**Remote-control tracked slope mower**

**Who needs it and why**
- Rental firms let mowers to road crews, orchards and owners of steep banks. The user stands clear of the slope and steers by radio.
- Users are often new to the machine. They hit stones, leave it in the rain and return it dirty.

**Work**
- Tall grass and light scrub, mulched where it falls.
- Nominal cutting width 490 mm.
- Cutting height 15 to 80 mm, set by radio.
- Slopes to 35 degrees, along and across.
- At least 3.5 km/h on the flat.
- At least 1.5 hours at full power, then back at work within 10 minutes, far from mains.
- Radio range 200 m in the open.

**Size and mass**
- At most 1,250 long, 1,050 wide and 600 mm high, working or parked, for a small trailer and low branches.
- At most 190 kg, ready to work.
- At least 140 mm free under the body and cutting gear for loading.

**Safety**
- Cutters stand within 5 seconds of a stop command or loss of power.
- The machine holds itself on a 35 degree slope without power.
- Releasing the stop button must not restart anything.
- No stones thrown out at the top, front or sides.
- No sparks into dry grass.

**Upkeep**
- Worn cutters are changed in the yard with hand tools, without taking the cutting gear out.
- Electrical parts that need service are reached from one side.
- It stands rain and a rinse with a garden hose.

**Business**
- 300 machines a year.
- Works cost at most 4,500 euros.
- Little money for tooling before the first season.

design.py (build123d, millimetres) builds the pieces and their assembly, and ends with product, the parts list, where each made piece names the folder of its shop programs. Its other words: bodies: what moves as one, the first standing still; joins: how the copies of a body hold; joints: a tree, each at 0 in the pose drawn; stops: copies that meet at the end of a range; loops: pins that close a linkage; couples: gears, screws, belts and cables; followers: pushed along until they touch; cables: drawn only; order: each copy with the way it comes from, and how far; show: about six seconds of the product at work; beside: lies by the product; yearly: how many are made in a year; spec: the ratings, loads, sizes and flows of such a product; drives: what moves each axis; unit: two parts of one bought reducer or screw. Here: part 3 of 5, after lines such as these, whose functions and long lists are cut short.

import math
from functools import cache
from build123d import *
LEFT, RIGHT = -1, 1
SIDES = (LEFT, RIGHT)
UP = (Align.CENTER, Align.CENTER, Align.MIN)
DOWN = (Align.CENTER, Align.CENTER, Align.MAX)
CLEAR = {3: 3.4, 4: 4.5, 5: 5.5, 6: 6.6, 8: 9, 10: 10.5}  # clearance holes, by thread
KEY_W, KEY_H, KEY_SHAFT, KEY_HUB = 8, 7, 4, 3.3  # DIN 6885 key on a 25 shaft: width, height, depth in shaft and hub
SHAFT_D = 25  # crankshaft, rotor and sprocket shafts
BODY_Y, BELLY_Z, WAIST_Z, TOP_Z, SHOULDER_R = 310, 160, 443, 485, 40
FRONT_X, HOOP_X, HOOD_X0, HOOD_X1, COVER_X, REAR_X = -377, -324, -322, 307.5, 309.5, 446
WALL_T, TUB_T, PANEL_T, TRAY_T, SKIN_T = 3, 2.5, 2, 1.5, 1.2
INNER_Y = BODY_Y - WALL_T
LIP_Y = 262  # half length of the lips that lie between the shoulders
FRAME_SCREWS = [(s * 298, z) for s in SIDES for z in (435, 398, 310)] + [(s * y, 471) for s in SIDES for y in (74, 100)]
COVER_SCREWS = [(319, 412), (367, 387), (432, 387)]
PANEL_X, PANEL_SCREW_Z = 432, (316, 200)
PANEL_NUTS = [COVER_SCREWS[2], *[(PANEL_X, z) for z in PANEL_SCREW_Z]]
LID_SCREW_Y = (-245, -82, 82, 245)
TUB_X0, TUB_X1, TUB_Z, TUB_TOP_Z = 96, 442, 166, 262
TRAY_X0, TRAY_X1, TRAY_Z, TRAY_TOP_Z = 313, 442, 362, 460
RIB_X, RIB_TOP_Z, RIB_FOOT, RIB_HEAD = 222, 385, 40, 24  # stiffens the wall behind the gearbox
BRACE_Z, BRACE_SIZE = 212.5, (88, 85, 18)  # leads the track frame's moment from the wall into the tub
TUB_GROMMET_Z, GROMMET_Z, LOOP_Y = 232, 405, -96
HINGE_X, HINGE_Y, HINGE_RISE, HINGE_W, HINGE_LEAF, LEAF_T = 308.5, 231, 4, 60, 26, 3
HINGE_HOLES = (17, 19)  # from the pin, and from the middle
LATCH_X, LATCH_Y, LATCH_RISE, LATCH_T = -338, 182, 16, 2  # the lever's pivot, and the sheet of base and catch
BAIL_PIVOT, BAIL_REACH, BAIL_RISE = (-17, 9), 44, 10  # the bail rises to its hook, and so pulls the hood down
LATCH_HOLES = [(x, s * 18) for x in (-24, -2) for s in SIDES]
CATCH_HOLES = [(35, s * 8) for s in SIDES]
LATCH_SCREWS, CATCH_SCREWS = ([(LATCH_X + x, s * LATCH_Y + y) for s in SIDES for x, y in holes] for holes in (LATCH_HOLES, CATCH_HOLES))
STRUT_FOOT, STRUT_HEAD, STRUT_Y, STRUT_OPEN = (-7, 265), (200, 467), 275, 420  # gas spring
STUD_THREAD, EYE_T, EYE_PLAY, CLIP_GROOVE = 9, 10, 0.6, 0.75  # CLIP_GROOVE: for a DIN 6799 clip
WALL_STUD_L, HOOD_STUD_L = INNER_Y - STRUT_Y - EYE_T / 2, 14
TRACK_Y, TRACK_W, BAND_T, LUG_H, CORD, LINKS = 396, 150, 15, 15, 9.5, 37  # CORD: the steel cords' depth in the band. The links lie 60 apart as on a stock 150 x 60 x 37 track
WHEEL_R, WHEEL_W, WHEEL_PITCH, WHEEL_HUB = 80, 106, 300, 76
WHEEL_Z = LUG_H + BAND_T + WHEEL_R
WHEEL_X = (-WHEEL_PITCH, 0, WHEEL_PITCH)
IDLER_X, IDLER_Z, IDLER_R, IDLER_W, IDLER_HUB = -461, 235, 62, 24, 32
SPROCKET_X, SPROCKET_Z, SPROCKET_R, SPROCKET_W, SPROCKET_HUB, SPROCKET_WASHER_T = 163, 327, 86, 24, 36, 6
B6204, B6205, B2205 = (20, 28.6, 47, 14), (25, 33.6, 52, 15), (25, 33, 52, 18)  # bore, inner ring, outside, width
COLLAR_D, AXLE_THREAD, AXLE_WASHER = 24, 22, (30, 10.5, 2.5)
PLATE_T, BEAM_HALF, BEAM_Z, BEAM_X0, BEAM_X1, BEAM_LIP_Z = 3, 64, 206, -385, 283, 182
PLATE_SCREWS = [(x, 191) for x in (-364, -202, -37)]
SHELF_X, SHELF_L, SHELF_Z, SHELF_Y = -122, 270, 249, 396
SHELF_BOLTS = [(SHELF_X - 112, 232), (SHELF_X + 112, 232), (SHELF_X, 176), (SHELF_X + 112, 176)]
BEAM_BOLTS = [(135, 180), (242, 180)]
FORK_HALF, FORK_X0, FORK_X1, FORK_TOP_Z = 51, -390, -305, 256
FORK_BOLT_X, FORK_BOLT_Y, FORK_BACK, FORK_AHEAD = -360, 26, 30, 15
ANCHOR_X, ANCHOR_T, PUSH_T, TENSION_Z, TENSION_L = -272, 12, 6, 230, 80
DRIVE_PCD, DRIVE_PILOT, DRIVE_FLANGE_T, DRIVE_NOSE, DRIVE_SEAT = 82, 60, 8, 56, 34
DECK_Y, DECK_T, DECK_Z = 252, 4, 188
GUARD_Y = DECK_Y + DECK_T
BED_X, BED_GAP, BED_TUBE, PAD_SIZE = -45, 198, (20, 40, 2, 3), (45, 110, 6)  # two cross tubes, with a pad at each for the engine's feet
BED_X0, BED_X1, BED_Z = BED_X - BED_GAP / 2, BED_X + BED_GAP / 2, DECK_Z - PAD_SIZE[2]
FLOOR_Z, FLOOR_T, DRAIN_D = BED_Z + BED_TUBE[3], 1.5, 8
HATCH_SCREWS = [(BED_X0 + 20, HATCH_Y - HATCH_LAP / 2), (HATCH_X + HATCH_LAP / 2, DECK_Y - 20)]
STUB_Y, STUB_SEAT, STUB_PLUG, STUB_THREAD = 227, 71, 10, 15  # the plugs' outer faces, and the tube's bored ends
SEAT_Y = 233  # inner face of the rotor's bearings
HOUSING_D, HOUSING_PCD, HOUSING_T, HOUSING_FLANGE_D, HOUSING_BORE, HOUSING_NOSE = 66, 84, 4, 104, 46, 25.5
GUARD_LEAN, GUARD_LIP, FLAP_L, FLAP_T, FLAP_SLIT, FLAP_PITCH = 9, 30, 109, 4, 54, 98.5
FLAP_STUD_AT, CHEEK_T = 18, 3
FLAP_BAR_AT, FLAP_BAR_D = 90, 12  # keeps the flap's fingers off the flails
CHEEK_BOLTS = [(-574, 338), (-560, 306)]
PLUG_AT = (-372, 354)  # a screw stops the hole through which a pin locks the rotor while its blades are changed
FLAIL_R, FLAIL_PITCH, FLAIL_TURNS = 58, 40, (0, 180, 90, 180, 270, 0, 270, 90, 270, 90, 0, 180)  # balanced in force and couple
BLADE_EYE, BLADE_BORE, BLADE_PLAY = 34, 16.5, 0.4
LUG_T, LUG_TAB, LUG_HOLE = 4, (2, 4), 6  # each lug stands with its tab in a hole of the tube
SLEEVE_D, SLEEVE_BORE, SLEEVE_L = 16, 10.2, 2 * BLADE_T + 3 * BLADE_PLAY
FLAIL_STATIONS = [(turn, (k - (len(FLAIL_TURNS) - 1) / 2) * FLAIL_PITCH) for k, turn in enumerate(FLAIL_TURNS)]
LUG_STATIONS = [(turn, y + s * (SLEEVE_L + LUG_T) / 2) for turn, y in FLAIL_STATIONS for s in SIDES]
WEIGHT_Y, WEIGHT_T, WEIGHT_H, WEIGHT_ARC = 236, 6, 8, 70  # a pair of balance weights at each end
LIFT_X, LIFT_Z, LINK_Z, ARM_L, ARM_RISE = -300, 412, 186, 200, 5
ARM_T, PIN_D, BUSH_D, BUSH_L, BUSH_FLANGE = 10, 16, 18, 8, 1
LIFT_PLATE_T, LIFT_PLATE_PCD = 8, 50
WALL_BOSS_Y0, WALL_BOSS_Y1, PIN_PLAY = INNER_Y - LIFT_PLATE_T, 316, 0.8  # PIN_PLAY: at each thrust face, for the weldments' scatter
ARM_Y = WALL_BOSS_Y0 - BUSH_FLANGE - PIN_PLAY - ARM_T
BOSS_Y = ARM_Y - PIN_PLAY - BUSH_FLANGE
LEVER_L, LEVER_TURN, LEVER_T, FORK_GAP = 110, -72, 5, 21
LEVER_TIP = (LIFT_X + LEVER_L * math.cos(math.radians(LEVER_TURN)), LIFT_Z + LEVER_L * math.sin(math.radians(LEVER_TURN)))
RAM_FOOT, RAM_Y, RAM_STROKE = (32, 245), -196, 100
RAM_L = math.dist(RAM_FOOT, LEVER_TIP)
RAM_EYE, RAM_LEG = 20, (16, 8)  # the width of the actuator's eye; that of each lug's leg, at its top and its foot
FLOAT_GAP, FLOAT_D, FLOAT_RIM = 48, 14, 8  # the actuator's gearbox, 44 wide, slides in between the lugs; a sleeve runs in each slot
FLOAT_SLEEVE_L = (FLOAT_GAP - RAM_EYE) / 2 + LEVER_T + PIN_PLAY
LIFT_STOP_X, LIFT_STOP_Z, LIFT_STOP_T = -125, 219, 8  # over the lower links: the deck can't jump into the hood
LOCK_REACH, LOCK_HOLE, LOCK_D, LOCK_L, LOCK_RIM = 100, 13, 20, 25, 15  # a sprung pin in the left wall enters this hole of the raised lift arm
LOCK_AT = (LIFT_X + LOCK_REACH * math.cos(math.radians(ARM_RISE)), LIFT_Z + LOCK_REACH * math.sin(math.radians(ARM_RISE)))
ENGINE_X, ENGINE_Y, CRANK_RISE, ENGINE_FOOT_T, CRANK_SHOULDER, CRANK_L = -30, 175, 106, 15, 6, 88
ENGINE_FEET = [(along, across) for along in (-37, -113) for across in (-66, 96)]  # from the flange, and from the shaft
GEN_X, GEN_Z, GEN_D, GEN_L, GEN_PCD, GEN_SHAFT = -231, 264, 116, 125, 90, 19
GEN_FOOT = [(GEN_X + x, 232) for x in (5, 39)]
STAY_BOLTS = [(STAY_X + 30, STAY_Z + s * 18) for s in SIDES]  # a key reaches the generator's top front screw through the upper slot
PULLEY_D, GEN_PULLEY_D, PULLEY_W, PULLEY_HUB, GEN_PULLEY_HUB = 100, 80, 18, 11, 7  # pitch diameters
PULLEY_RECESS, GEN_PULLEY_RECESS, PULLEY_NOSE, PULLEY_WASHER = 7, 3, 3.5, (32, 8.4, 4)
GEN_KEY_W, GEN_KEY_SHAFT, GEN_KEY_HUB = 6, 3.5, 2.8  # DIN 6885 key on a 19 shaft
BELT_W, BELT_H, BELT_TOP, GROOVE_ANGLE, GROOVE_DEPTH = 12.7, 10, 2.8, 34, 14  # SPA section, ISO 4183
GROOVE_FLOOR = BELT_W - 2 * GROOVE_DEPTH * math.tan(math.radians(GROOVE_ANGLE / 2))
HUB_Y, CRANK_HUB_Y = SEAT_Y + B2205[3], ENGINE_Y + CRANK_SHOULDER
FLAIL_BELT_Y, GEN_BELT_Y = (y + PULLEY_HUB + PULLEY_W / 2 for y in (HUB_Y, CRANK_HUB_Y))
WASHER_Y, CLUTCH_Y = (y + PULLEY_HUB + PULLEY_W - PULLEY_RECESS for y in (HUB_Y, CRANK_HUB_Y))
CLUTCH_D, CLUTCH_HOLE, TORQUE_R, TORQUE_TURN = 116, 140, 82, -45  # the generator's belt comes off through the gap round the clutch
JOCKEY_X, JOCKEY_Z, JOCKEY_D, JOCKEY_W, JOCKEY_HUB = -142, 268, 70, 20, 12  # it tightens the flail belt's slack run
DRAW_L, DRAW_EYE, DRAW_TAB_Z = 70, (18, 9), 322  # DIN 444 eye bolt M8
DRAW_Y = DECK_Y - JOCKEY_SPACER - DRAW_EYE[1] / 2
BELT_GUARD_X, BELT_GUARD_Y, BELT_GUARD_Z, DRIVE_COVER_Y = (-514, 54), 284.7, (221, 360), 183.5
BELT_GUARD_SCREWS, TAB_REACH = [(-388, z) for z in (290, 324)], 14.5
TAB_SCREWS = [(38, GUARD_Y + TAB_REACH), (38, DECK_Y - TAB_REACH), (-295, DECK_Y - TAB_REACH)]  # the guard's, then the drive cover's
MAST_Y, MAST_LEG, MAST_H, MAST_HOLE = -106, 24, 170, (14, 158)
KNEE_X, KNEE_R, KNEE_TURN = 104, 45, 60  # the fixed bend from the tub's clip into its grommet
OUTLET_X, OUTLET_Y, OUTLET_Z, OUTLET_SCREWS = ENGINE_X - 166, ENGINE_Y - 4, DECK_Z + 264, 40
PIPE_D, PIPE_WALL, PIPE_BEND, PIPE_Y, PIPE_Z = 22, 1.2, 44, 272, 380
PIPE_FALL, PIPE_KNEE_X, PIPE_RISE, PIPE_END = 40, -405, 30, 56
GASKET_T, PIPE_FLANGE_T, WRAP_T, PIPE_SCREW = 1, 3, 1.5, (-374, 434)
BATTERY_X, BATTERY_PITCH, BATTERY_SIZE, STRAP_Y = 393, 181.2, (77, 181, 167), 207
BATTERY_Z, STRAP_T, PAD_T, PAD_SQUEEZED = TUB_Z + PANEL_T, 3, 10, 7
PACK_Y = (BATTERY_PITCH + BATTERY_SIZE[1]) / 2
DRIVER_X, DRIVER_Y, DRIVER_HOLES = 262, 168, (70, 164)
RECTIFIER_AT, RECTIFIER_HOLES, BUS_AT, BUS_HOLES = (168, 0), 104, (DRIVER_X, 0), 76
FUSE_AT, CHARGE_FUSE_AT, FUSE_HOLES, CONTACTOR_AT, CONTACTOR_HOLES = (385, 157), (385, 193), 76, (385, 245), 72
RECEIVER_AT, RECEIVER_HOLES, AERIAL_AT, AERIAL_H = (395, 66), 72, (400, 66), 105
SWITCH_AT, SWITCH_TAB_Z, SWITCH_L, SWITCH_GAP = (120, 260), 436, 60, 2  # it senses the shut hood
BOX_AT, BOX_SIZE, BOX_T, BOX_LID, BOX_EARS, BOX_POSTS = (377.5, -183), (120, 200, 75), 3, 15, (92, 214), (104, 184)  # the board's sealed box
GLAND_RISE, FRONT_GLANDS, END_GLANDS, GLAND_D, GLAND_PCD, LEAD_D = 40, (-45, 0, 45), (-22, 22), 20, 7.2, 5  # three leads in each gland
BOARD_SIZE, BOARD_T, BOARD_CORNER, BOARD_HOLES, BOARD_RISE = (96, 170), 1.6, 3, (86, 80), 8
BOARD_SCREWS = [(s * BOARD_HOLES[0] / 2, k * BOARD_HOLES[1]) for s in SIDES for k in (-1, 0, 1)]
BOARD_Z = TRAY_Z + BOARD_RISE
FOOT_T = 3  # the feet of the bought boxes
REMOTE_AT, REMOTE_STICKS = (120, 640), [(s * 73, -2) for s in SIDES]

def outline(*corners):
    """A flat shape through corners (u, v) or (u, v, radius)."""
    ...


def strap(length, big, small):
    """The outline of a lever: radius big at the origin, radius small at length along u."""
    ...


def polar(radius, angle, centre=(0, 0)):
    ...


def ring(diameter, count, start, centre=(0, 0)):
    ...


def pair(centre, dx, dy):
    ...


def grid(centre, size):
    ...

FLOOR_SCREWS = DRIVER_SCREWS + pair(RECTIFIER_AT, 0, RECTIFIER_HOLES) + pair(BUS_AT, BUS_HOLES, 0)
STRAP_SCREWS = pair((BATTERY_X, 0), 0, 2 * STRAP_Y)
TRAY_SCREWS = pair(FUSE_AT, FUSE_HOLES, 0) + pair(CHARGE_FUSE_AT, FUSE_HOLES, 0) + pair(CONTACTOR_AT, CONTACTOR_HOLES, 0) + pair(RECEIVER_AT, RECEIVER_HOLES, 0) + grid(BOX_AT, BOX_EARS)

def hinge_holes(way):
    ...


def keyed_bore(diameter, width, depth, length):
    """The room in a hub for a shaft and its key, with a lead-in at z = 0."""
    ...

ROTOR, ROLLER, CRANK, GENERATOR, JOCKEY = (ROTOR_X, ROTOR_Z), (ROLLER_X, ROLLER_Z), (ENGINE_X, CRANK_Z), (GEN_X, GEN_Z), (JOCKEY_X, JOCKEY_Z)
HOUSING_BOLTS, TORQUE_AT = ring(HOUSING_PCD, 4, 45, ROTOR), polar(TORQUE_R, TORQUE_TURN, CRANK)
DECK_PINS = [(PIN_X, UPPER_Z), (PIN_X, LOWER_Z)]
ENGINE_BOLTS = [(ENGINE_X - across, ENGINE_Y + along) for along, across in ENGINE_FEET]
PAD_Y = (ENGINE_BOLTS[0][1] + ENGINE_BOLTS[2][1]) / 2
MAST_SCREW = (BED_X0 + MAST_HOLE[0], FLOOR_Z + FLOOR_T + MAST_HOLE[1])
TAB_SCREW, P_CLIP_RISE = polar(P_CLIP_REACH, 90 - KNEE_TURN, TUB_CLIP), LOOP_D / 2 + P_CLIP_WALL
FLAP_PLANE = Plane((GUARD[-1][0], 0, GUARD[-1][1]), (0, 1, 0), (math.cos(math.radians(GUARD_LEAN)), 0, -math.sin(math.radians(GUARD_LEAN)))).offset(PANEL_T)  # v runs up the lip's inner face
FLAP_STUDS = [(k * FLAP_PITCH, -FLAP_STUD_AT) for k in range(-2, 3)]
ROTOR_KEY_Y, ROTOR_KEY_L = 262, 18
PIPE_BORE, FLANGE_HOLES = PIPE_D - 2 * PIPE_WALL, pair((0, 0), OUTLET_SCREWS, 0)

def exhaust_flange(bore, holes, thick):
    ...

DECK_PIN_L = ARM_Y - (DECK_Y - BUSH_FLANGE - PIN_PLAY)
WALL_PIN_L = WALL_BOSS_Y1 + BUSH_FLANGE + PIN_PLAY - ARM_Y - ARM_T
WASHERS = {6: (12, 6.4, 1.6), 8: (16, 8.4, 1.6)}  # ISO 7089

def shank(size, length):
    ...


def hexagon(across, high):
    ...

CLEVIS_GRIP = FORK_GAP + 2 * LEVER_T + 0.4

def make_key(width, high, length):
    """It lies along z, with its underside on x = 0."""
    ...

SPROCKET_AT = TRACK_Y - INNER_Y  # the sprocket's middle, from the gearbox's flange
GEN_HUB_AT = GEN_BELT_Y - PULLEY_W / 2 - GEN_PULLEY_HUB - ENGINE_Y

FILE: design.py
GEN_SHAFT_L = GEN_HUB_AT + GEN_PULLEY_HUB + PULLEY_W - GEN_PULLEY_RECESS - 0.5
GEN_KEY_AT, GEN_KEY_L = GEN_HUB_AT + 11, 16

def make_generator():
    with BuildPart() as generator:
        Cylinder(GEN_D / 2, GEN_L, align=DOWN)
        fillet(generator.edges().filter_by(GeomType.CIRCLE), 3)
        with Locations((0, 0, -GEN_L / 2)), PolarLocations(GEN_D / 2, 24):
            Box(10, 6, GEN_L - 44, mode=Mode.SUBTRACT)  # cooling grooves
        Cylinder(20, 3, align=UP)  # pilot
        with Locations((0, 0, -16)):
            Cylinder(34, GEN_L - 32, align=DOWN, mode=Mode.SUBTRACT)
        Cylinder(12.6, 34, mode=Mode.SUBTRACT)
        with PolarLocations(GEN_PCD / 2, 4, 45):
            Cylinder(6 / 2, 14, align=DOWN, mode=Mode.SUBTRACT)  # M6
        with Locations((0, 0, -GEN_L)):
            Cylinder(9, 12, align=DOWN)  # cable gland
    return generator.part


def make_generator_rotor():
    with BuildPart() as rotor:
        with BuildSketch(Plane.XZ):
            add(outline((0, -GEN_L + 16.2), (33.4, -GEN_L + 16.2), (33.4, -16.2), (12.5, -16.2), (12.5, GEN_HUB_AT), (GEN_SHAFT / 2, GEN_HUB_AT), (GEN_SHAFT / 2, GEN_SHAFT_L - 0.5),
                        (GEN_SHAFT / 2 - 0.5, GEN_SHAFT_L), (4, GEN_SHAFT_L), (4, GEN_SHAFT_L - 19), (0, GEN_SHAFT_L - 19)))
        revolve(axis=Axis.Z)
        with Locations((GEN_SHAFT / 2 - GEN_KEY_SHAFT, 0, GEN_KEY_AT)):
            add(make_key(GEN_KEY_W, GEN_KEY_W, GEN_KEY_L), mode=Mode.SUBTRACT)
    return rotor.part


CRANK_KEY_AT, CRANK_KEY_L, CRANK_THREAD = 37, 56, 20


def make_crankshaft():
    with BuildPart() as shaft:
        with BuildSketch(Plane.XZ):
            add(outline((0, -60), (22, -60), (22, -40.2), (15, -40.2), (15, CRANK_SHOULDER), (SHAFT_D / 2, CRANK_SHOULDER), (SHAFT_D / 2, CRANK_L - 1), (SHAFT_D / 2 - 1, CRANK_L),
                        (4, CRANK_L), (4, CRANK_L - CRANK_THREAD), (0, CRANK_L - CRANK_THREAD)))
        revolve(axis=Axis.Z)
        with Locations((SHAFT_D / 2 - KEY_SHAFT, 0, CRANK_KEY_AT)):
            add(make_key(KEY_W, KEY_H, CRANK_KEY_L), mode=Mode.SUBTRACT)
    return shaft.part


# The blade clutch. z = 0 is the end of its hub, which is keyed to the crankshaft. With current, the field draws the pulley's armature onto
# the hub's disc; without, leaf springs press it on the field's brake lip, which stops the rotor's 1.7 kJ in 2 seconds
CLUTCH_L, CLUTCH_BACK, CLUTCH_FACE, CLUTCH_SLEEVE = WASHER_Y - CLUTCH_Y, 13, 43, 17.5


def make_clutch_hub():
    disc = CLUTCH_D / 2 - 3
    with BuildPart() as hub:
        with BuildSketch(Plane.XZ):
            add(outline((0, 0), (19, 0), (19, CLUTCH_BACK), (CLUTCH_SLEEVE, CLUTCH_BACK), (CLUTCH_SLEEVE, CLUTCH_FACE - 10), (disc, CLUTCH_FACE - 10), (disc, CLUTCH_FACE),
                        (CLUTCH_SLEEVE, CLUTCH_FACE), (CLUTCH_SLEEVE, CLUTCH_L), (0, CLUTCH_L)))
        revolve(axis=Axis.Z)
        add(keyed_bore(SHAFT_D, KEY_W, KEY_HUB, CLUTCH_L), mode=Mode.SUBTRACT)
    return hub.part


def make_clutch_field():
    rim, bore, lip = CLUTCH_D / 2, CLUTCH_SLEEVE + 0.05, CLUTCH_FACE + 7.4
    with BuildPart() as field:
        with BuildSketch(Plane.XZ):
            add(outline((bore, CLUTCH_BACK), (rim, CLUTCH_BACK), (rim, lip + 2.5, 2), (rim - 12, lip + 2.5), (rim - 12, lip), (rim - 2, lip), (rim - 2, CLUTCH_FACE - 10.2), (bore, CLUTCH_FACE - 10.2)))
        revolve(axis=Axis.Z)
        with BuildSketch(Plane.XY.offset(CLUTCH_BACK)):
            add(outline((rim - 8, -22), (TORQUE_R + 12, -11, 6), (TORQUE_R + 12, 11, 6), (rim - 8, 22)))
            with Locations((TORQUE_R, 0)):
                SlotCenterToCenter(6, 8.2, mode=Mode.SUBTRACT)  # a bolt in this slot keeps it from turning
        extrude(amount=3)
    return field.part


def make_clutch_pulley():
    rim, middle, floor, disc = PULLEY_D / 2 + BELT_TOP, FLAIL_BELT_Y - CLUTCH_Y, GROOVE_FLOOR / 2, CLUTCH_D / 2 - 3
    near, far = middle - PULLEY_W / 2, middle + PULLEY_W / 2
    with BuildPart() as wheel:
        with BuildSketch(Plane.XZ):
            add(outline((CLUTCH_SLEEVE, CLUTCH_FACE), (disc, CLUTCH_FACE), (disc, CLUTCH_FACE + 7), (32, CLUTCH_FACE + 7), (32, near), (rim, near), (rim, middle - BELT_W / 2),
                        (rim - GROOVE_DEPTH, middle - floor), (rim - GROOVE_DEPTH, middle + floor), (rim, middle + BELT_W / 2), (rim, far), (28, far), (28, CLUTCH_L), (CLUTCH_SLEEVE, CLUTCH_L)))
        revolve(axis=Axis.Z)
    return wheel.part


# The engine's feet lie on z = 0, its flange on x = 0, and its cylinder leans to +y
def make_engine():
    up = Plane((-65, 0, CRANK_RISE), (1, 0, 0), (0, *polar(1, 25)))
    with BuildPart() as engine:
        with Locations((-67, 0, 14)):
            Box(120, 150, 170, align=UP)  # crankcase
        fillet(engine.edges().filter_by(Axis.X), 18)
        with Locations((-67, -48, 14)):
            Box(120, 30, 38, align=(Align.CENTER, Align.MAX, Align.MIN), mode=Mode.SUBTRACT)  # room for the nuts
        with BuildSketch():
            with Locations((-75, 15)):
                Rectangle(104, 192)
            with Locations(*ENGINE_FEET):
                Circle(CLEAR[8] / 2, mode=Mode.SUBTRACT)
        extrude(amount=ENGINE_FOOT_T)
        with Locations(up.location):
            Cylinder(42, 145, align=UP)
            with Locations(*[(0, 0, 84 + 8 * k) for k in range(8)]):
                Box(106, 104, 2.5)  # cooling fins
            with Locations((0, 0, 157)):
                Box(100, 92, 28)  # head
            with Locations((0, 0, 184)):
                Box(86, 66, 27)  # valve cover
        with Locations((-45, 150, 180), (-110, 135, 180)):
            Cylinder(15, 55, align=UP)  # exhaust and inlet pipes
        with Locations((-35, -45, 170), (-35, 45, 170), (-110, -45, 170), (-110, 45, 170)):
            Box(20, 25, 62, align=UP)  # tank brackets
        with Locations(Location((0, 0, CRANK_RISE), (0, 90, 0))):
            Cylinder(62, 8, align=DOWN)  # flange
            Cylinder(15.1, 41, align=DOWN, mode=Mode.SUBTRACT)
            with Locations((0, 0, -40)):
                Cylinder(23, 20.2, align=DOWN, mode=Mode.SUBTRACT)
        with Locations(Location((-75, -62, 112), (65, 0, 0))):
            Cylinder(13, 36, align=UP)  # oil filler
        with Locations(Location((-127, -78, 186), (0, 90, 0))):
            Cylinder(30, 82, align=UP)  # starter motor with its solenoid
    return engine.part


def make_silencer():
    with BuildPart() as silencer:
        with Locations((-50, 166, 235)):
            Box(88, 110, 58, align=UP)
        fillet(silencer.edges(), 10)
        with Locations(*[(-70 + 14 * k, 166, 293) for k in range(4)]):
            Box(5, 56, 6, mode=Mode.SUBTRACT)  # louvres of the heat shield
        with Locations(SILENCER_PORT * Pos(0, 0, -12)):
            add(exhaust_flange(PIPE_BORE, 5, 12))
        with Locations(SILENCER_PORT):
            Hole(PIPE_BORE / 2, 30)  # the spark arrester's screen sits in here
            with Locations(*FLANGE_HOLES):
                Hole(5 / 2, 10)  # M5
    return silencer.part


def make_engine_covers():
    with BuildPart() as covers:
        for grow, deep, mode in ((0, 78, Mode.ADD), (-2, 76, Mode.SUBTRACT)):
            with BuildSketch(Plane.YZ.offset(-127)):
                with Locations((0, CRANK_RISE)):
                    Circle(96 + grow)
                    Rectangle(165 + grow, 130 + 2 * grow, rotation=25, align=(Align.MIN, Align.CENTER))  # leads air to the cylinder
            extrude(amount=-deep, mode=mode)
        with Locations(Location((-205, 0, CRANK_RISE), (0, -90, 0))):
            Cylinder(80, 45, align=UP)  # recoil starter
            with PolarLocations(54, 12), Locations((0, 0, 45)):
                Box(34, 9, 12, mode=Mode.SUBTRACT)
        with Locations((-228, -50, CRANK_RISE + 68)):
            Box(16, 44, 18)  # pull handle
        with Locations((-165, 152, 235)):
            Box(112, 124, 92, align=UP)  # air cleaner
        fillet(covers.faces().sort_by(Axis.Z)[-1].edges(), 14)
        with Locations((-166, 135, 226)):
            Box(50, 40, 10, align=UP)  # carburettor
    return covers.part


def make_fuel_tank():
    with BuildPart() as tank:
        with BuildSketch(Plane.XY.offset(232)), Locations((-128, -17)):
            RectangleRounded(216, 202, 30)
        extrude(amount=100)
        fillet(tank.faces().sort_by(Axis.Z)[-1].edges(), 18)
        with BuildSketch(Plane.XY.offset(233.5)), Locations((-128, -17)):
            RectangleRounded(213, 199, 28.5)
        extrude(amount=84, mode=Mode.SUBTRACT)
        with Locations((-128, -17, 317)):
            Cylinder(80, 13.5, align=UP, mode=Mode.SUBTRACT)
        with Locations((-128, -17, 331)):
            Cylinder(29, 15, align=UP)  # filler cap
    return tank.part


# The actuator lies along x from its foot's pin, the gas spring from its head's pin; both pins run along z
def make_actuator():
    reach = RAM_L - 18
    with BuildPart() as case:
        with BuildSketch(Plane.YZ.offset(17)), Locations((-19, 0)):
            SlotCenterToCenter(38, 44)
        extrude(amount=32)  # gearbox
        with BuildSketch():
            add(strap(20, 10, 9.9))
            Circle(8.2 / 2, mode=Mode.SUBTRACT)
        extrude(amount=RAM_EYE / 2, both=True)
        with BuildSketch(Plane.YZ.offset(49)):
            Circle(16.5)
        extrude(amount=reach - 49 - 14)
        with BuildSketch(Plane.YZ.offset(reach - 14)):
            Circle(18)
        extrude(amount=8)  # wiper cap
        with BuildSketch(Plane.YZ.offset(49)), Locations((-38, 0)):
            Circle(18)
        extrude(amount=78)  # motor
        with BuildSketch(Plane.YZ.offset(60)):
            Circle(10.1)
        extrude(amount=reach, mode=Mode.SUBTRACT)
    return case.part


def make_actuator_rod():
    with BuildPart() as rod:
        with BuildSketch(Plane.YZ.offset(62)):
            Circle(10)
        extrude(amount=RAM_L + 10 - 62)
        chamfer(rod.edges().group_by(Axis.X)[-1], 2)
        with Locations((RAM_L, 0, 0)):
            Hole(8.2 / 2)
    return rod.part


STRUT_L, STRUT_TUBE = math.dist(STRUT_FOOT, STRUT_HEAD), 215
STRUT_TRAVEL = STRUT_OPEN - STRUT_L


def strut_eye():
    with BuildPart() as eye:
        with BuildSketch():
            add(strap(16, 8, 5))
            Circle(8.1 / 2, mode=Mode.SUBTRACT)
        extrude(amount=EYE_T / 2, both=True)
    return eye.part


def make_strut_tube():
    with BuildPart() as tube:
        add(strut_eye())
        with BuildSketch():
            add(outline((18, 0), (18, 9, 2), (STRUT_TUBE, 9, 2), (STRUT_TUBE, 4.05), (STRUT_TUBE - 20, 4.05), (STRUT_TUBE - 20, 7.9), (24, 7.9), (24, 0)))
        revolve(axis=Axis.X)
    return tube.part


def make_strut_rod():
    piston = STRUT_TUBE - 20 - STRUT_TRAVEL
    with BuildPart() as rod:
        with Locations(Location((STRUT_L, 0, 0), (0, 0, 180))):
            add(strut_eye())
        with BuildSketch():
            add(outline((piston - 8, 0), (piston - 8, 7.85), (piston, 7.85), (piston, 4), (STRUT_L - 16, 4), (STRUT_L - 16, 0)))
        revolve(axis=Axis.X)
    return rod.part


# ---------------------------------------------------------------- bought: hinges and latches

def hinge_leaf(way, knuckles):
    with BuildPart() as leaf:
        with BuildSketch():
            with Locations((way * (HINGE_LEAF + 5) / 2, 0)):
                RectangleRounded(HINGE_LEAF - 5, HINGE_W, 2)
            with Locations(*[(way * HINGE_HOLES[0], s * HINGE_HOLES[1]) for s in SIDES]):
                Circle(CLEAR[4] / 2, mode=Mode.SUBTRACT)
        extrude(amount=LEAF_T)
        for y, length in knuckles:
            with Locations(Location((0, y, HINGE_RISE), (90, 0, 0))):
                Cylinder(HINGE_RISE - 0.2, length)
            with Locations((way * 4, y, 0)):
                Box(6, length, LEAF_T, align=UP)
        with Locations(Location((0, 0, HINGE_RISE), (90, 0, 0))):
            Cylinder(2 if way > 0 else 2.05, HINGE_W, mode=Mode.ADD if way > 0 else Mode.SUBTRACT)
    return leaf.part


def make_fixed_leaf():
    return hinge_leaf(1, [(s * 21, 14) for s in SIDES])


def make_moving_leaf():
    return hinge_leaf(-1, [(0, 27.6)])


def make_latch_base():
    with BuildPart() as base:
        with BuildSketch():
            with Locations((-12, 0)):
                RectangleRounded(38, 45, 4)
            with Locations(*LATCH_HOLES):
                Circle(CLEAR[4] / 2, mode=Mode.SUBTRACT)
        extrude(amount=LATCH_T)
        with BuildSketch(Plane.XZ):
            add(outline((-10, 2), (6, 2), (5, LATCH_RISE + 5, 4.5), (-5, LATCH_RISE + 5, 4.5)))
            with Locations((0, LATCH_RISE)):
                Circle(2.05, mode=Mode.SUBTRACT)
        extrude(amount=3.8, both=True)
    return base.part


GRIP = Plane((-52, 0, 21), (0, 1, 0), (-1, 0, -0.14))


def make_latch_lever():
    with BuildPart() as handle:
        with BuildSketch(Plane.XZ):
            add(outline((5, LATCH_RISE - 5, 4), (5, LATCH_RISE + 5, 4), (-32, 22), (-44, 27.5, 4), (-51, 26.5), (-51, 15.5), (-34, 12), (-24, 4, 4), (-12, 4, 4)))
            with Locations(BAIL_PIVOT):
                Circle(3.05, mode=Mode.SUBTRACT)
        extrude(amount=6.5, both=True)
        Box(60, 8, 60, mode=Mode.SUBTRACT)  # the base's post stands between its cheeks
        with Locations(Location((0, 0, LATCH_RISE), (90, 0, 0))):
            Cylinder(2, 15)
        with BuildSketch(GRIP.offset(-3)):
            Rectangle(8, 4)
        extrude(amount=28)
    return handle.part


def make_latch_grip():
    with BuildPart() as grip:
        with BuildSketch(GRIP):
            RectangleRounded(17, 13, 4)
        with BuildSketch(GRIP.offset(33)):
            RectangleRounded(12, 9, 4)
        loft()
        fillet(grip.faces().sort_by(Axis.X)[0].edges(), 2.5)
        with BuildSketch(GRIP):
            Rectangle(8, 4)
        extrude(amount=25, mode=Mode.SUBTRACT)
    return grip.part


BAIL = Plane((BAIL_PIVOT[0], 0, BAIL_PIVOT[1])).rotated((0, -BAIL_RISE, 0))


def make_latch_bail():
    with BuildPart() as bail:
        with BuildLine(BAIL) as wire:
            FilletPolyline((-9, -10), (BAIL_REACH, -10), (BAIL_REACH, 10), (-9, 10), radius=4)
        with BuildSketch(Plane(wire.wire() @ 0, z_dir=BAIL.x_dir)):
            Circle(2)
        sweep(path=wire.wire())
        with Locations(BAIL.location * Rot(90, 0, 0)):
            Cylinder(3, 26)  # trunnion
        with BuildSketch(*[Plane(BAIL.origin, BAIL.y_dir, BAIL.x_dir).offset(x) for x in (-6.5, 3.5)]), Locations(*pair((0, 0), 20, 0)):
            RegularPolygon(3.2, 6, major_radius=False, rotation=30)
        extrude(amount=3)  # the nuts that set its pull
    return bail.part


def make_latch_catch():
    """The bail's wire lies in the corner between the hook and its ledge."""
    x, z = polar(BAIL_REACH, BAIL_RISE, BAIL_PIVOT)
    with BuildPart() as catch:
        with BuildSketch():
            with Locations((29, 0)):
                RectangleRounded(22, 26, 3)
            with Locations(*CATCH_HOLES):
                Circle(CLEAR[4] / 2, mode=Mode.SUBTRACT)
        extrude(amount=LATCH_T)
        with BuildSketch(Plane.XZ):
            add(outline((x - 7.5, LATCH_T), (x + 3, LATCH_T), (x + 1, z - 2), (x - 2, z - 2), (x - 2, z + 1), (x + 0.5, z + 4.5), (x - 2, z + 6), (x - 5, z + 2)))
        extrude(amount=4.5, both=True)
    return catch.part


# ---------------------------------------------------------------- bought: electrics

POST_X, POST_Y, POST_Z, POST_W = 28.5, 79.5, 158, 13  # a battery's terminals


def make_battery():
    """Its terminals stand in recesses, below its top, with their bolts facing the service door."""
    with BuildPart() as battery:
        Box(*BATTERY_SIZE, align=UP)
        fillet(battery.edges().filter_by(Axis.Z), 4)
        with Locations(*[(BATTERY_SIZE[0] / 2, s * BATTERY_SIZE[1] / 2, BATTERY_SIZE[2]) for s in SIDES]):
            Box(34, 44, 36, mode=Mode.SUBTRACT)
        with BuildSketch(Plane.YZ.offset(POST_X)), Locations(*pair((0, POST_Z), 2 * POST_Y, 0)):
            with Locations((0, -1)):
                Rectangle(POST_W, 16)
            Circle(CLEAR[5] / 2, mode=Mode.SUBTRACT)
        extrude(amount=1.5, both=True)
    return battery.part


def footed(size, holes, screw, fins=0):
    """A case of size (x, y, z) on a foot with holes."""
    reach = [2 * max(abs(hole[k]) for hole in holes) + 2.6 * screw for k in (0, 1)]
    with BuildPart() as case:
        with BuildSketch():
            RectangleRounded(max(reach[0], size[0]), max(reach[1], size[1]), 3)
            with Locations(*holes):
                Circle(CLEAR[screw] / 2, mode=Mode.SUBTRACT)
        extrude(amount=FOOT_T)
        with BuildSketch():
            RectangleRounded(*size[:2], 4)
        extrude(amount=size[2])
        if fins:
            with Locations((0, 0, size[2])), GridLocations(size[0] / (fins + 1), 0, fins, 1):
                Box(4, size[1] + 1, 16, mode=Mode.SUBTRACT)
    return case.part


DRIVER_SIZE, RECTIFIER_SIZE = (96, 148, 48), (90, 88, 72)
BUS_PITCH, BUS_H, CONTACTOR_STUDS, STUD_H = 32, 50, 34, 48


def make_motor_driver():
    with BuildPart() as driver:
        add(footed(DRIVER_SIZE, grid((0, 0), DRIVER_HOLES), 5, fins=9))
        with Locations((0, 0, DRIVER_SIZE[2] - 10)):
            Box(30, 120, 14, align=UP)  # the strip of keyed sockets
    return driver.part


def make_rectifier():
    return footed(RECTIFIER_SIZE, pair((0, 0), 0, RECTIFIER_HOLES), 5, fins=8)


def make_busbar():
    with BuildPart() as block:
        add(footed((60, 60, 18), pair((0, 0), BUS_HOLES, 0), 5))
        with Locations(*pair((0, 0), BUS_PITCH, 0)):
            Box(14, 56, BUS_H, align=UP)  # plus in front, minus behind
    return block.part


def make_fuse():
    with BuildPart() as holder:
        add(footed((62, 26, 24), pair((0, 0), FUSE_HOLES, 0), 4))
        with Locations(*pair((0, 0), 40, 0)):
            Cylinder(5, STUD_H, align=UP)
    return holder.part


def make_contactor():
    with BuildPart() as contactor:
        add(footed((56, 58, 32), pair((0, 0), CONTACTOR_HOLES, 0), 4))
        with Locations(*pair((0, 0), 0, CONTACTOR_STUDS)):
            Cylinder(5, STUD_H, align=UP)
    return contactor.part


def make_receiver():
    return footed((58, 34, 26), pair((0, 0), RECEIVER_HOLES, 0), 4)


def make_hood_switch():
    """Its sensing face is z = 0."""
    with BuildPart() as switch:
        add(shank(12, SWITCH_L))
    return switch.part


BOX_HIGH, POST_DEEP = BOX_SIZE[2] - BOX_LID, 12
GLAND_H, GLAND_THREAD = 26, 9


def box_half(high):
    """A shell that is open toward +z, with a post in each corner."""
    with BuildPart() as half:
        with BuildSketch():
            RectangleRounded(*BOX_SIZE[:2], 6)
        extrude(amount=high)
        with BuildSketch(Plane.XY.offset(BOX_T)):
            RectangleRounded(BOX_SIZE[0] - 2 * BOX_T, BOX_SIZE[1] - 2 * BOX_T, 3)
            with Locations(*grid((0, 0), BOX_POSTS)):
                Circle(7, mode=Mode.SUBTRACT)
        extrude(amount=high, mode=Mode.SUBTRACT)
    return half.part


def make_control_box():
    with BuildPart() as box:
        with BuildSketch():
            RectangleRounded(BOX_EARS[0] + 16, BOX_EARS[1] + 14, 4)
            with Locations(*grid((0, 0), BOX_EARS)):
                Circle(CLEAR[4] / 2, mode=Mode.SUBTRACT)
        extrude(amount=BOX_T)
        add(box_half(BOX_HIGH))
        with Locations(*BOARD_SCREWS):
            Cylinder(4, BOARD_RISE, align=UP)
        with Locations(*level(BOARD_SCREWS, BOARD_RISE)):
            Hole(3 / 2, BOARD_RISE - 2)  # M3
        with Locations(*level(grid((0, 0), BOX_POSTS), BOX_HIGH)):
            Hole(4 / 2, POST_DEEP)  # M4
        with Locations(*BOX_PORTS):
            Hole(GLAND_D / 2 + 0.1, BOX_T)
    return box.part


def make_box_lid():
    """Its gasket lies in the rim, inside the screws."""
    with BuildPart() as lid:
        add(box_half(BOX_LID))
        with Locations(*grid((0, 0), BOX_POSTS)):
            Hole(CLEAR[4] / 2)
    return lid.part


GLAND_HOLES = ring(GLAND_PCD, 3, 90)


def make_gland():
    """The box's outer face is z = 0."""
    with BuildPart() as gland:
        add(hexagon(24, GLAND_H - 8))
        Cylinder(11, GLAND_H, align=UP)
        fillet(gland.edges().group_by(Axis.Z)[-1], 3)
        add(shank(GLAND_D, GLAND_THREAD))
        with Locations(*GLAND_HOLES):
            Hole(LEAD_D / 2 + 0.15)
    return gland.part


def panel_body(collar, high, thread, deep, block):
    """A control that is held in a panel by a ring nut. The panel's face is z = 0."""
    with BuildPart() as body:
        Cylinder(collar / 2, high, align=UP)
        fillet(body.edges().group_by(Axis.Z)[-1], 1.2)
        Cylinder(thread / 2, 14, align=DOWN)
        with Locations((0, 0, -14)):
            Cylinder(block / 2, deep - 14, align=DOWN)  # its contacts and terminals
    return body.part


def make_ring_nut(thread):
    with BuildPart() as nut:
        Cylinder(thread / 2 + 4, 6, align=UP)
        with PolarLocations(thread / 2 + 4, 8):
            Cylinder(1.5, 6, align=UP, mode=Mode.SUBTRACT)
        Hole(thread / 2)
    return nut.part


def make_aerial():
    """A rubber rod that rises above the hood; only its stud and coax pass through the rear cover."""
    with BuildPart() as aerial:
        add(panel_body(24, 10, 12, 18, 9))
        Cylinder(5, AERIAL_H, align=UP)
        fillet(aerial.edges().group_by(Axis.Z)[-1], 2)
    return aerial.part


def make_stop_body():
    return panel_body(29, 7, 22, 44, 20)


def make_stop_head():
    with BuildPart() as head:
        with BuildSketch(Plane.XZ):
            add(outline((0, 7), (9, 7), (9, 15), (18, 15, 1), (18, 25, 7), (0, 25)))
        revolve(axis=Axis.Z)
    return head.part


def make_isolator_body():
    return panel_body(76, 5, 52, 48, 48)


def make_isolator_knob():
    with BuildPart() as knob:
        with BuildSketch(Plane.XY.offset(5)):
            Circle(36)
        extrude(amount=19, taper=4)
        with BuildSketch(Plane.XY.offset(24)):
            RectangleRounded(34, 60, 6)
        extrude(amount=22, taper=13)
        fillet(knob.edges().group_by(Axis.Z)[-1], 0.8)
    return knob.part


def make_lamp_body():
    return panel_body(28, 3, 22, 36, 20)


def make_lamp_lens():
    with BuildPart() as lens:
        with BuildSketch(Plane.XZ):
            add(outline((11, 3), (13.5, 3), (13.5, 9), (12.5, 10), (12.5, 33, 2.5), (0, 33), (0, 31.5), (11, 31.5)))
        revolve(axis=Axis.Z)
    return lens.part


REMOTE_H = 52


def make_remote_case():
    with BuildPart() as case:
        with BuildSketch():
            RectangleRounded(215, 130, 38)
        extrude(amount=REMOTE_H)
        fillet(case.edges().group_by(Axis.Z)[-1], 5)
        with BuildSketch(Plane.XY.offset(22)):
            for grow, mode in ((0, Mode.ADD), (-13, Mode.SUBTRACT)):
                add(outline(*[(a * (x + grow * wide), b * (y + grow), r + grow * (r > 25)) for a, b in ((1, 1), (-1, 1), (-1, -1), (1, -1))
                              for x, y, r, wide in [(135, 58, 40, 1), (84, 84, 28, 0), (48, 68, 20, 0)][::a * b]]), mode=mode)  # grip frame
        extrude(amount=22)
    return case.part


def make_remote_panel():
    with BuildPart() as panel:
        with BuildSketch():
            with Locations((0, -14)):
                RectangleRounded(202, 86, 30)
            with Locations((0, 43)):
                RectangleRounded(160, 30, 14)
        extrude(amount=2)
        with Locations(*REMOTE_STICKS):
            Cylinder(27, 6, align=UP)
        with Locations((0, 4, 2)):
            Box(40, 52, 2, align=UP)  # display
    return panel.part


def make_remote_knob(diameter, high, stem):
    with BuildPart() as knob:
        with BuildSketch(Plane.XZ):
            add(outline((0, 0), (diameter / 2, 0), (diameter / 2, 4), (stem / 2, 5), (stem / 2, high, min(stem, high) / 4), (0, high)))
        revolve(axis=Axis.Z)
    return knob.part


# ---------------------------------------------------------------- places

def across(point, y, way=LEFT, turn=0):
    """The place at (x, z) and y whose own z axis points across the machine, to that side."""
    return Plane((point[0], y, point[1]), (1, 0, 0), (0, way, 0)).location * Rot(0, 0, turn)


def both(points, y, way=1):
    """Places at y from the middle on both sides, pointing outward (way 1) or inward (-1)."""
    return [across(point, s * y, s * way) for s in SIDES for point in points]


def lengthwise(x, point, way=1):
    """The place at x and (y, z) whose own z axis points to the rear (way 1) or the front."""
    return Plane((x, *point), (0, way, 0), (way, 0, 0)).location


def level(points, z, way=1):
    """Places at (x, y) and z, upright (way 1) or hanging."""
    return [Location((x, y, z), (90 - 90 * way, 0, 0)) for x, y in points]


def faces_of(places, reach):
    """Two places for each one: at reach either side of it, pointing away."""
    return [place * Rot(flip, 0, 0) * Pos(0, 0, reach) for place in places for flip in (0, 180)]


def heading(start, end):
    return math.degrees(math.atan2(end[1] - start[1], end[0] - start[0]))


HERE = [Location()]
SPROCKET, LIFT, LINK = (SPROCKET_X, SPROCKET_Z), (LIFT_X, LIFT_Z), (LIFT_X, LINK_Z)
WHEELS = [across((x, WHEEL_Z), s * TRACK_Y) for s in SIDES for x in WHEEL_X]
IDLERS = [across((IDLER_X, IDLER_Z), s * TRACK_Y) for s in SIDES]
GEARMOTORS = both([SPROCKET], INNER_Y)
WHEEL_BEARINGS = faces_of(WHEELS, WHEEL_HUB / 2 - B6204[3]) + faces_of(IDLERS, IDLER_HUB / 2 - B6204[3])
AXLE_ENDS = faces_of(WHEELS, BEAM_HALF + PLATE_T) + faces_of(IDLERS, FORK_HALF + PLATE_T)
FORK_BOLTS = [(FORK_BOLT_X, s * TRACK_Y + t * FORK_BOLT_Y) for s in SIDES for t in SIDES]
FLAILS = [across(ROTOR, y, turn=turn) * Pos(FLAIL_R, 0, 0) for turn, y in FLAIL_STATIONS]
FLAIL_FACES = [face for flail in FLAILS for face in faces_of([flail], SLEEVE_L / 2 + LUG_T)[::1 if flail.position.Y > 0 else -1]]  # the inboard one first
SHAFT_ENDS = [across(point, WASHER_Y, RIGHT) for point in (ROTOR, CRANK)] + [across(GENERATOR, ENGINE_Y + GEN_SHAFT_L + 0.5, RIGHT)]
ENGINE = [Location((ENGINE_X, ENGINE_Y, DECK_Z), (0, 0, 90))]
OUTLET = across((OUTLET_X, OUTLET_Z), OUTLET_Y, RIGHT, turn=90 - PIPE_FALL)
SILENCER_PORT = ENGINE[0].inverse() * OUTLET
TAB_Z = BELT_GUARD_Z[1] - SKIN_T
BOX = Pos(*BOX_AT, TRAY_Z)
BOX_PORTS = ([lengthwise(-BOX_SIZE[0] / 2, (y, GLAND_RISE), -1) for y in FRONT_GLANDS] + [across((x, GLAND_RISE), BOX_SIZE[1] / 2, RIGHT, turn=180) for x in END_GLANDS])
RAM = [across(RAM_FOOT, RAM_Y, turn=heading(RAM_FOOT, LEVER_TIP))]
RAM_FORK = [RAM_Y + s * (FORK_GAP + LEVER_T) / 2 for s in SIDES]
CLEVIS_PIN = across(LEVER_TIP, RAM_Y + FORK_GAP / 2 + LEVER_T, RIGHT)
FLOAT_SLEEVES = [across(RAM_FOOT, RAM_Y + s * RAM_EYE / 2, s) for s in SIDES]
STRUT = [across(STRUT_HEAD, -STRUT_Y, turn=heading(STRUT_HEAD, STRUT_FOOT))]  # rod down, so that its oil damps the end of the stroke
STUDS = [across(STRUT_FOOT, -INNER_Y, RIGHT), across(STRUT_HEAD, HOOD_STUD_L + EYE_T / 2 - STRUT_Y)]
HINGES = level([(HINGE_X, s * HINGE_Y) for s in SIDES], TOP_Z)
LATCHES = level([(LATCH_X, s * LATCH_Y) for s in SIDES], TOP_Z)
LOOM_CLIPS = [across(MAST_SCREW, MAST_Y + P_CLIP_RISE), across(TAB_SCREW, LOOP_Y + P_CLIP_RISE, turn=270 - KNEE_TURN)]
UNDER_SKIN = TOP_Z - SKIN_T
REMOTE_TOP = Pos(*REMOTE_AT, REMOTE_H + 2)

PLACES = {
    **dict.fromkeys(["Left wall", "Right wall", "Hoop", "Tub", "Electrics tray", "Front frame", "Rear panel", "Slot baffle", "Rear cover", "Hood", "Vent skirt", "Vent top",
                     "Deck floor", "Head shell", "Crossmember", "Front guard", "Belt guard", "Drive cover", "Tail pipe", "Pipe wrap"], HERE),
    "Motor rib": [lengthwise(RIB_X, (s * INNER_Y, 0), -s) for s in SIDES],
    "Wall brace": both([(TUB_X0, BRACE_Z)], INNER_Y, -1),
    "Lift stop": [lengthwise(LIFT_STOP_X, (s * INNER_Y, LIFT_STOP_Z), -s) for s in SIDES],
    "Switch tab": [Location((*SWITCH_AT, SWITCH_TAB_Z), (0, 0, 90))],
    "Wall nut": [lengthwise(FRONT_X + WALL_T, point) for point in FRAME_SCREWS if abs(point[0]) > LIP_Y] + both(COVER_SCREWS[:2], INNER_Y, -1),
    "Hoop nut": [lengthwise(FRONT_X + WALL_T, point) for point in FRAME_SCREWS if abs(point[0]) < LIP_Y],
    "Latch nut": level(LATCH_SCREWS, TOP_Z - WALL_T, -1),
    "Floor nut": level(FLOOR_SCREWS, TUB_Z - TUB_T, -1),
    "Strap nut": level(STRAP_SCREWS, TUB_Z - TUB_T, -1),
    "Tray nut": level(TRAY_SCREWS, TRAY_Z - TRAY_T, -1),
    "Battery seat": level([(BATTERY_X, 0)], TUB_Z),
    "Actuator lug": [across(RAM_FOOT, RAM_Y + s * (FLOAT_GAP + LEVER_T) / 2) for s in SIDES],
    "Wall boss": both([LINK], WALL_BOSS_Y0),
    "Lock boss": [across(LOCK_AT, -WALL_BOSS_Y0)],
    "Deck lock": [across(LOCK_AT, -WALL_BOSS_Y0 - LOCK_L)],
    "Frame screw": [lengthwise(FRONT_X - PANEL_T, point, -1) for point in FRAME_SCREWS],
    "Panel clinch nut": both(PANEL_NUTS, INNER_Y - SKIN_T, -1) + level([(PANEL_X, y) for y in LID_SCREW_Y], UNDER_SKIN - SKIN_T, -1),
    "Panel screw": both(PANEL_NUTS[1:], BODY_Y),
    "Cover screw": both(COVER_SCREWS, BODY_Y + SKIN_T) + level([(PANEL_X, y) for y in LID_SCREW_Y], TOP_Z),

    **dict.fromkeys(["Left beam", "Left outer plate"], [Pos(0, -TRACK_Y, 0)]),
    **dict.fromkeys(["Right beam", "Right outer plate"], [Pos(0, TRACK_Y, 0)]),
    "Track bracket": [Location((SHELF_X, s * BODY_Y, 0), (0, 0, 90 + 90 * s)) for s in SIDES],
    "Gusset": [lengthwise(SHELF_X + t * (SHELF_L - PLATE_T) / 2, (s * BODY_Y, 0), s) for s in SIDES for t in SIDES],
    "Anchor plate": [lengthwise(ANCHOR_X, (s * TRACK_Y, BEAM_Z)) for s in SIDES],

    "Weld nut": both(SHELF_BOLTS, BODY_Y + PLATE_T),
    "Bracket bolt": both(SHELF_BOLTS, INNER_Y, -1),
    "Beam spacer": both(BEAM_BOLTS, BODY_Y),
    "Beam bolt": both(BEAM_BOLTS, INNER_Y, -1),
    "Beam nut": both(BEAM_BOLTS, TRACK_Y - BEAM_HALF),
    "Plate nut": both(PLATE_SCREWS, TRACK_Y + BEAM_HALF - PLATE_T, -1),
    "Plate screw": both(PLATE_SCREWS, TRACK_Y + BEAM_HALF + PLATE_T),
    "Idler fork": [Pos(0, s * TRACK_Y, 0) for s in SIDES],
    "Push plate": [lengthwise(FORK_X1 - PUSH_T, (s * TRACK_Y, BEAM_Z + PLATE_T)) for s in SIDES],
    "Fork bolt": level(FORK_BOLTS, BEAM_Z + PLATE_T),
    "Fork nut": level(FORK_BOLTS, BEAM_Z - PLATE_T, -1),
    "Tension screw": [lengthwise(FORK_X1 + TENSION_L, (s * TRACK_Y, TENSION_Z)) for s in SIDES],
    "Jam nut": [lengthwise(ANCHOR_X + ANCHOR_T, (s * TRACK_Y, TENSION_Z)) for s in SIDES],
    **dict.fromkeys(["Road wheel", "Wheel axle"], WHEELS),
    **dict.fromkeys(["Idler", "Idler axle"], IDLERS),
    **dict.fromkeys(["Wheel bearing inner", "Wheel bearing outer"], WHEEL_BEARINGS),
    "Wheel sleeve": faces_of(WHEELS, WHEEL_HUB / 2),
    "Idler sleeve": faces_of(IDLERS, IDLER_HUB / 2),
    "Axle washer": AXLE_ENDS,
    "Axle bolt": [end * Pos(0, 0, AXLE_WASHER[2]) for end in AXLE_ENDS],
    "Track": [across((0, 0), s * TRACK_Y) for s in SIDES],

    **dict.fromkeys(["Gearbox", "Gearbox shaft", "Motor stator", "Motor rotor", "Motor brake"], GEARMOTORS),
    "Drive housing": both([SPROCKET], BODY_Y),
    "Drive bolt": both(ring(DRIVE_PCD, 4, 45, SPROCKET), BODY_Y + DRIVE_FLANGE_T),
    **dict.fromkeys(["Drive bearing inner", "Drive bearing outer"], both([SPROCKET], BODY_Y + DRIVE_SEAT)),
    **dict.fromkeys(["Shaft seal", "Seal sleeve"], both([SPROCKET], BODY_Y + DRIVE_SEAT + B6205[3])),
    "Sprocket key": [place * Pos(SHAFT_D / 2 - KEY_SHAFT, 0, SPROCKET_AT) for place in GEARMOTORS],
    "Sprocket": [across(SPROCKET, s * TRACK_Y) for s in SIDES],
    "Sprocket washer": both([SPROCKET], TRACK_Y + SPROCKET_HUB / 2),
    "Sprocket screw": both([SPROCKET], TRACK_Y + SPROCKET_HUB / 2 + SPROCKET_WASHER_T),

    "Lift shaft": [across(LIFT, 0)],
    "Lift arm": [across(LIFT, s * (ARM_Y + ARM_T / 2), turn=ARM_RISE) for s in SIDES],
    "Lower link": [across(LINK, s * (ARM_Y + ARM_T / 2), turn=ARM_RISE) for s in SIDES],
    "Lift lever": [across(LIFT, y, turn=LEVER_TURN) for y in RAM_FORK],
    "Lift plate": both([LIFT], INNER_Y - LIFT_PLATE_T),
    "Lift plate screw": both(ring(LIFT_PLATE_PCD, 3, 0, LIFT), BODY_Y),
    "Shaft bush": both([LIFT], INNER_Y - LIFT_PLATE_T, -1),
    "Wall bush": both([LINK], WALL_BOSS_Y0, -1) + both([LINK], WALL_BOSS_Y1),
    "Deck bush": both(DECK_PINS, DECK_Y, -1) + both(DECK_PINS, BOSS_Y),
    "Wall pin": both([LINK], ARM_Y + ARM_T + WALL_PIN_L),
    "Deck pin": both(DECK_PINS, ARM_Y - DECK_PIN_L, -1),
    **dict.fromkeys(["Lift actuator", "Actuator rod"], RAM),
    "Clevis pin": [CLEVIS_PIN],
    "Clevis clip": [CLEVIS_PIN * Pos(0, 0, -CLEVIS_GRIP - CLIP_GROOVE)],
    "Float sleeve": FLOAT_SLEEVES,
    "Float bolt": [FLOAT_SLEEVES[1] * Pos(0, 0, FLOAT_SLEEVE_L)],
    "Float nut": [FLOAT_SLEEVES[0] * Pos(0, 0, FLOAT_SLEEVE_L)],

    "Left deck plate": [across((0, 0), -DECK_Y)],
    "Right deck plate": [across((0, 0), GUARD_Y)],
    "Deck boss": both(DECK_PINS, DECK_Y),
    "Guard cheek": [across((0, 0), y) for y in (-GUARD_Y, GUARD_Y + CHEEK_T)],
    "Cross tube": [across((BED_X + s * (BED_GAP + BED_TUBE[0]) / 2, BED_Z + BED_TUBE[1] / 2), 0) for s in SIDES],
    "Engine pad": [Location((BED_X + s * BED_GAP / 2, PAD_Y, BED_Z), (0, 0, 90 + 90 * s)) for s in SIDES],
    "Floor hatch": [Pos(0, 0, FLOOR_Z)],
    "Hatch nut": level(HATCH_SCREWS, FLOOR_Z + FLOOR_T),
    "Hatch screw": level(HATCH_SCREWS, FLOOR_Z - SKIN_T, -1),
    "Cable mast": [Pos(BED_X0, MAST_Y + P_CLIP_RISE, FLOOR_Z + FLOOR_T)],
    "Mast nut": [across(MAST_SCREW, MAST_Y + P_CLIP_RISE + PANEL_T, RIGHT)],
    **dict.fromkeys(["Roller", "Roller axle"], [across(ROLLER, 0)]),
    "Roller bolt": both([ROLLER], GUARD_Y),
    "Cheek nut": both(CHEEK_BOLTS, DECK_Y, -1),
    "Cheek bolt": both(CHEEK_BOLTS, GUARD_Y + CHEEK_T),
    "Plug nut": [across(PLUG_AT, -DECK_Y, RIGHT)],
    "Plug screw": [across(PLUG_AT, -GUARD_Y)],
    "Flap": [FLAP_PLANE.location],
    "Flap strip": [FLAP_PLANE.offset(FLAP_T).location],
    "Flap stud": [FLAP_PLANE.location * Pos(*point) for point in FLAP_STUDS],
    "Flap nut": [FLAP_PLANE.location * Pos(*point, FLAP_T + PANEL_T) for point in FLAP_STUDS],
    "Flap bar": [FLAP_PLANE.location * Location((0, -FLAP_BAR_AT, FLAP_T + 0.7 + FLAP_BAR_D / 2), (0, 90, 0))],
    "Rotor tube": [across(ROTOR, 0)],
    "Idle stub": [across(ROTOR, -STUB_Y)],
    "Drive stub": [across(ROTOR, STUB_Y, RIGHT)],
    "Flail lug": [across(ROTOR, y, turn=turn) for turn, y in LUG_STATIONS],
    "Balance weight": [across(ROTOR, s * WEIGHT_Y, turn=t * 90) for s in SIDES for t in SIDES],
    "Flail sleeve": [flail * Pos(0, 0, -SLEEVE_L / 2) for flail in FLAILS],
    "Flail blade": faces_of(FLAILS, BLADE_PLAY / 2),
    "Flail bolt": FLAIL_FACES[::2],
    "Flail nut": FLAIL_FACES[1::2],
    **dict.fromkeys(["Rotor bearing inner", "Rotor bearing outer"], both([ROTOR], SEAT_Y)),
    "Closed housing": [across(ROTOR, -GUARD_Y)],
    "Open housing": [across(ROTOR, GUARD_Y, RIGHT)],
    "Circlip": [across(ROTOR, HUB_Y, RIGHT)],
    "Housing washer": [across(point, -GUARD_Y - HOUSING_T) for point in HOUSING_BOLTS],
    "Housing bolt": [across(point, -GUARD_Y - HOUSING_T - WASHERS[8][2]) for point in HOUSING_BOLTS],
    "Housing nut": [across(point, -DECK_Y, RIGHT) for point in HOUSING_BOLTS],
    "Housing screw": [across(point, GUARD_Y + HOUSING_T, RIGHT) for point in HOUSING_BOLTS],
    "Housing clinch nut": [across(point, DECK_Y) for point in HOUSING_BOLTS],

    **dict.fromkeys(["Engine", "Engine covers", "Silencer", "Fuel tank"], ENGINE),
    "Crankshaft": [across(CRANK, ENGINE_Y, RIGHT)],
    "Engine bolt": level(ENGINE_BOLTS, BED_Z, -1),
    "Engine nut": level(ENGINE_BOLTS, DECK_Z + ENGINE_FOOT_T),
    **dict.fromkeys(["Generator", "Generator rotor"], [across(GENERATOR, ENGINE_Y, RIGHT)]),
    "Generator bracket": [Pos(GEN_X, ENGINE_Y, DECK_Z)],
    "Generator screw": [across(point, ENGINE_Y + DECK_T, RIGHT) for point in ring(GEN_PCD, 4, 45, GENERATOR)],
    "Generator stud": level(GEN_FOOT, DECK_Z),
    "Generator nut": level(GEN_FOOT, DECK_Z + DECK_T),
    "Stay bolt": [across(point, DECK_Y - DECK_T) for point in STAY_BOLTS],
    "Stay nut": [across(point, GUARD_Y, RIGHT) for point in STAY_BOLTS],
    "Pulley": [across(ROTOR, HUB_Y, RIGHT), across(CRANK, CRANK_HUB_Y, RIGHT)],
    "Generator pulley": [across(GENERATOR, ENGINE_Y + GEN_HUB_AT, RIGHT)],
    "Rotor key": [across(ROTOR, ROTOR_KEY_Y, RIGHT) * Pos(SHAFT_D / 2 - KEY_SHAFT, 0, 0)],
    "Crank key": [across(CRANK, ENGINE_Y + CRANK_KEY_AT, RIGHT) * Pos(SHAFT_D / 2 - KEY_SHAFT, 0, 0)],
    "Generator key": [across(GENERATOR, ENGINE_Y + GEN_KEY_AT, RIGHT) * Pos(GEN_SHAFT / 2 - GEN_KEY_SHAFT, 0, 0)],
    "Pulley washer": SHAFT_ENDS,
    "Pulley bolt": [end * Pos(0, 0, PULLEY_WASHER[2]) for end in SHAFT_ENDS[::2]],
    **dict.fromkeys(["Clutch hub", "Clutch pulley"], [across(CRANK, CLUTCH_Y, RIGHT)]),
    "Clutch field": [across(CRANK, CLUTCH_Y, RIGHT, turn=-TORQUE_TURN)],
    "Clutch bolt": [SHAFT_ENDS[1] * Pos(0, 0, PULLEY_WASHER[2])],
    "Torque bolt": [across(TORQUE_AT, GUARD_Y, RIGHT)],
    "Torque nut": [across(TORQUE_AT, DECK_Y)],
    "Jockey pulley": [across(JOCKEY, FLAIL_BELT_Y, RIGHT)],
    "Jockey hub": [across(JOCKEY, FLAIL_BELT_Y - JOCKEY_HUB / 2, RIGHT)],
    "Jockey spacer": [across(JOCKEY, GUARD_Y, RIGHT), across(JOCKEY, DECK_Y)],
    "Jockey bolt": [across(JOCKEY, FLAIL_BELT_Y + JOCKEY_HUB / 2, RIGHT)],
    "Jockey nut": [across(JOCKEY, DRAW_Y - DRAW_EYE[1] / 2)],
    "Draw bolt": level([(JOCKEY_X, DRAW_Y)], JOCKEY_Z),
    "Draw tab": [Location((JOCKEY_X, DRAW_Y, DRAW_TAB_Z), (0, 0, 90))],
    "Draw nut": level([(JOCKEY_X, DRAW_Y)], DRAW_TAB_Z),
    "Flail belt": [across((0, 0), FLAIL_BELT_Y)],
    "Generator belt": [across((0, 0), GEN_BELT_Y)],
    "Guard post": [across(point, GUARD_Y, RIGHT) for point in BELT_GUARD_SCREWS],
    "Guard tab": [Location((x, y, TAB_Z), (0, 0, 90 if y < DECK_Y else -90)) for x, y in TAB_SCREWS],
    "Guard screw": [across(point, BELT_GUARD_Y, RIGHT) for point in BELT_GUARD_SCREWS] + level(TAB_SCREWS, BELT_GUARD_Z[1]),
    "Exhaust gasket": [OUTLET],
    "Pipe flange": [OUTLET * Pos(0, 0, GASKET_T)],
    "Flange screw": [OUTLET * Pos(*hole, GASKET_T + PIPE_FLANGE_T) for hole in FLANGE_HOLES],
    "Pipe tab": [Pos(PIPE_SCREW[0], GUARD_Y, PIPE_Z + PIPE_D / 2)],
    "Pipe bolt": [across(PIPE_SCREW, GUARD_Y + PANEL_T, RIGHT)],
    "Pipe nut": [across(PIPE_SCREW, DECK_Y)],

    **dict.fromkeys(["Fixed leaf", "Moving leaf"], HINGES),
    "Cover hinge screw": level(hinge_holes(1), TOP_Z + LEAF_T),
    "Hood hinge screw": level(hinge_holes(-1), TOP_Z + LEAF_T),
    "Cover nut": level(hinge_holes(1), UNDER_SKIN, -1),
    "Hood nut": level(hinge_holes(-1) + CATCH_SCREWS, UNDER_SKIN, -1),
    **dict.fromkeys(["Latch base", "Latch lever", "Latch grip", "Latch bail", "Latch catch"], LATCHES),
    "Latch screw": level(LATCH_SCREWS, TOP_Z + LATCH_T),
    "Catch screw": level(CATCH_SCREWS, TOP_Z + LATCH_T),
    "Strut tab": [STUDS[1] * Pos(0, 0, -WALL_T)],
    "Wall stud": STUDS[:1],
    "Hood stud": STUDS[1:],
    "Stud screw": [stud * Rot(180, 0, 0) * Pos(0, 0, WALL_T) for stud in STUDS],
    "Stud clip": [stud * Pos(0, 0, length + EYE_T + EYE_PLAY) for stud, length in zip(STUDS, (WALL_STUD_L, HOOD_STUD_L))],
    **dict.fromkeys(["Gas spring tube", "Gas spring rod"], STRUT),

    "Battery": level(pair((BATTERY_X, 0), 0, BATTERY_PITCH), BATTERY_Z),
    "Battery pad": (level(pair((BATTERY_X, 0), 0, BATTERY_PITCH + 30), BATTERY_Z + BATTERY_SIZE[2] + PAD_SQUEEZED - PAD_T)
                    + both([(BATTERY_X, BATTERY_Z + BATTERY_SIZE[2] / 2)], PACK_Y + PAD_SQUEEZED - PAD_T)),
    "Battery strap": level([(BATTERY_X, 0)], TUB_Z),
    "Strap screw": level(STRAP_SCREWS, TUB_Z + STRAP_T),
    "Motor driver": level(pair((DRIVER_X, 0), 0, 2 * DRIVER_Y), TUB_Z),
    "Rectifier": level([RECTIFIER_AT], TUB_Z),
    "Busbar": level([BUS_AT], TUB_Z),
    "Floor screw": level(FLOOR_SCREWS, TUB_Z + FOOT_T),
    "Main fuse": level([FUSE_AT], TRAY_Z),
    "Charge fuse": level([CHARGE_FUSE_AT], TRAY_Z),
    "Contactor": level([CONTACTOR_AT], TRAY_Z),
    "Receiver": level([RECEIVER_AT], TRAY_Z),
    "Tray screw": level(TRAY_SCREWS, TRAY_Z + FOOT_T),
    "Control box": [BOX],
    "Box lid": level([BOX_AT], TRAY_Z + BOX_SIZE[2], -1),
    "Lid screw": level(grid(BOX_AT, BOX_POSTS), TRAY_Z + BOX_SIZE[2]),
    "Gland": [BOX * port for port in BOX_PORTS],
    "Gland nut": [BOX * port * Rot(180, 0, 0) * Pos(0, 0, BOX_T) for port in BOX_PORTS],
    "Control board": level([BOX_AT], BOARD_Z),
    "Board screw": [BOX * Pos(*point, BOARD_RISE + BOARD_T) for point in BOARD_SCREWS],
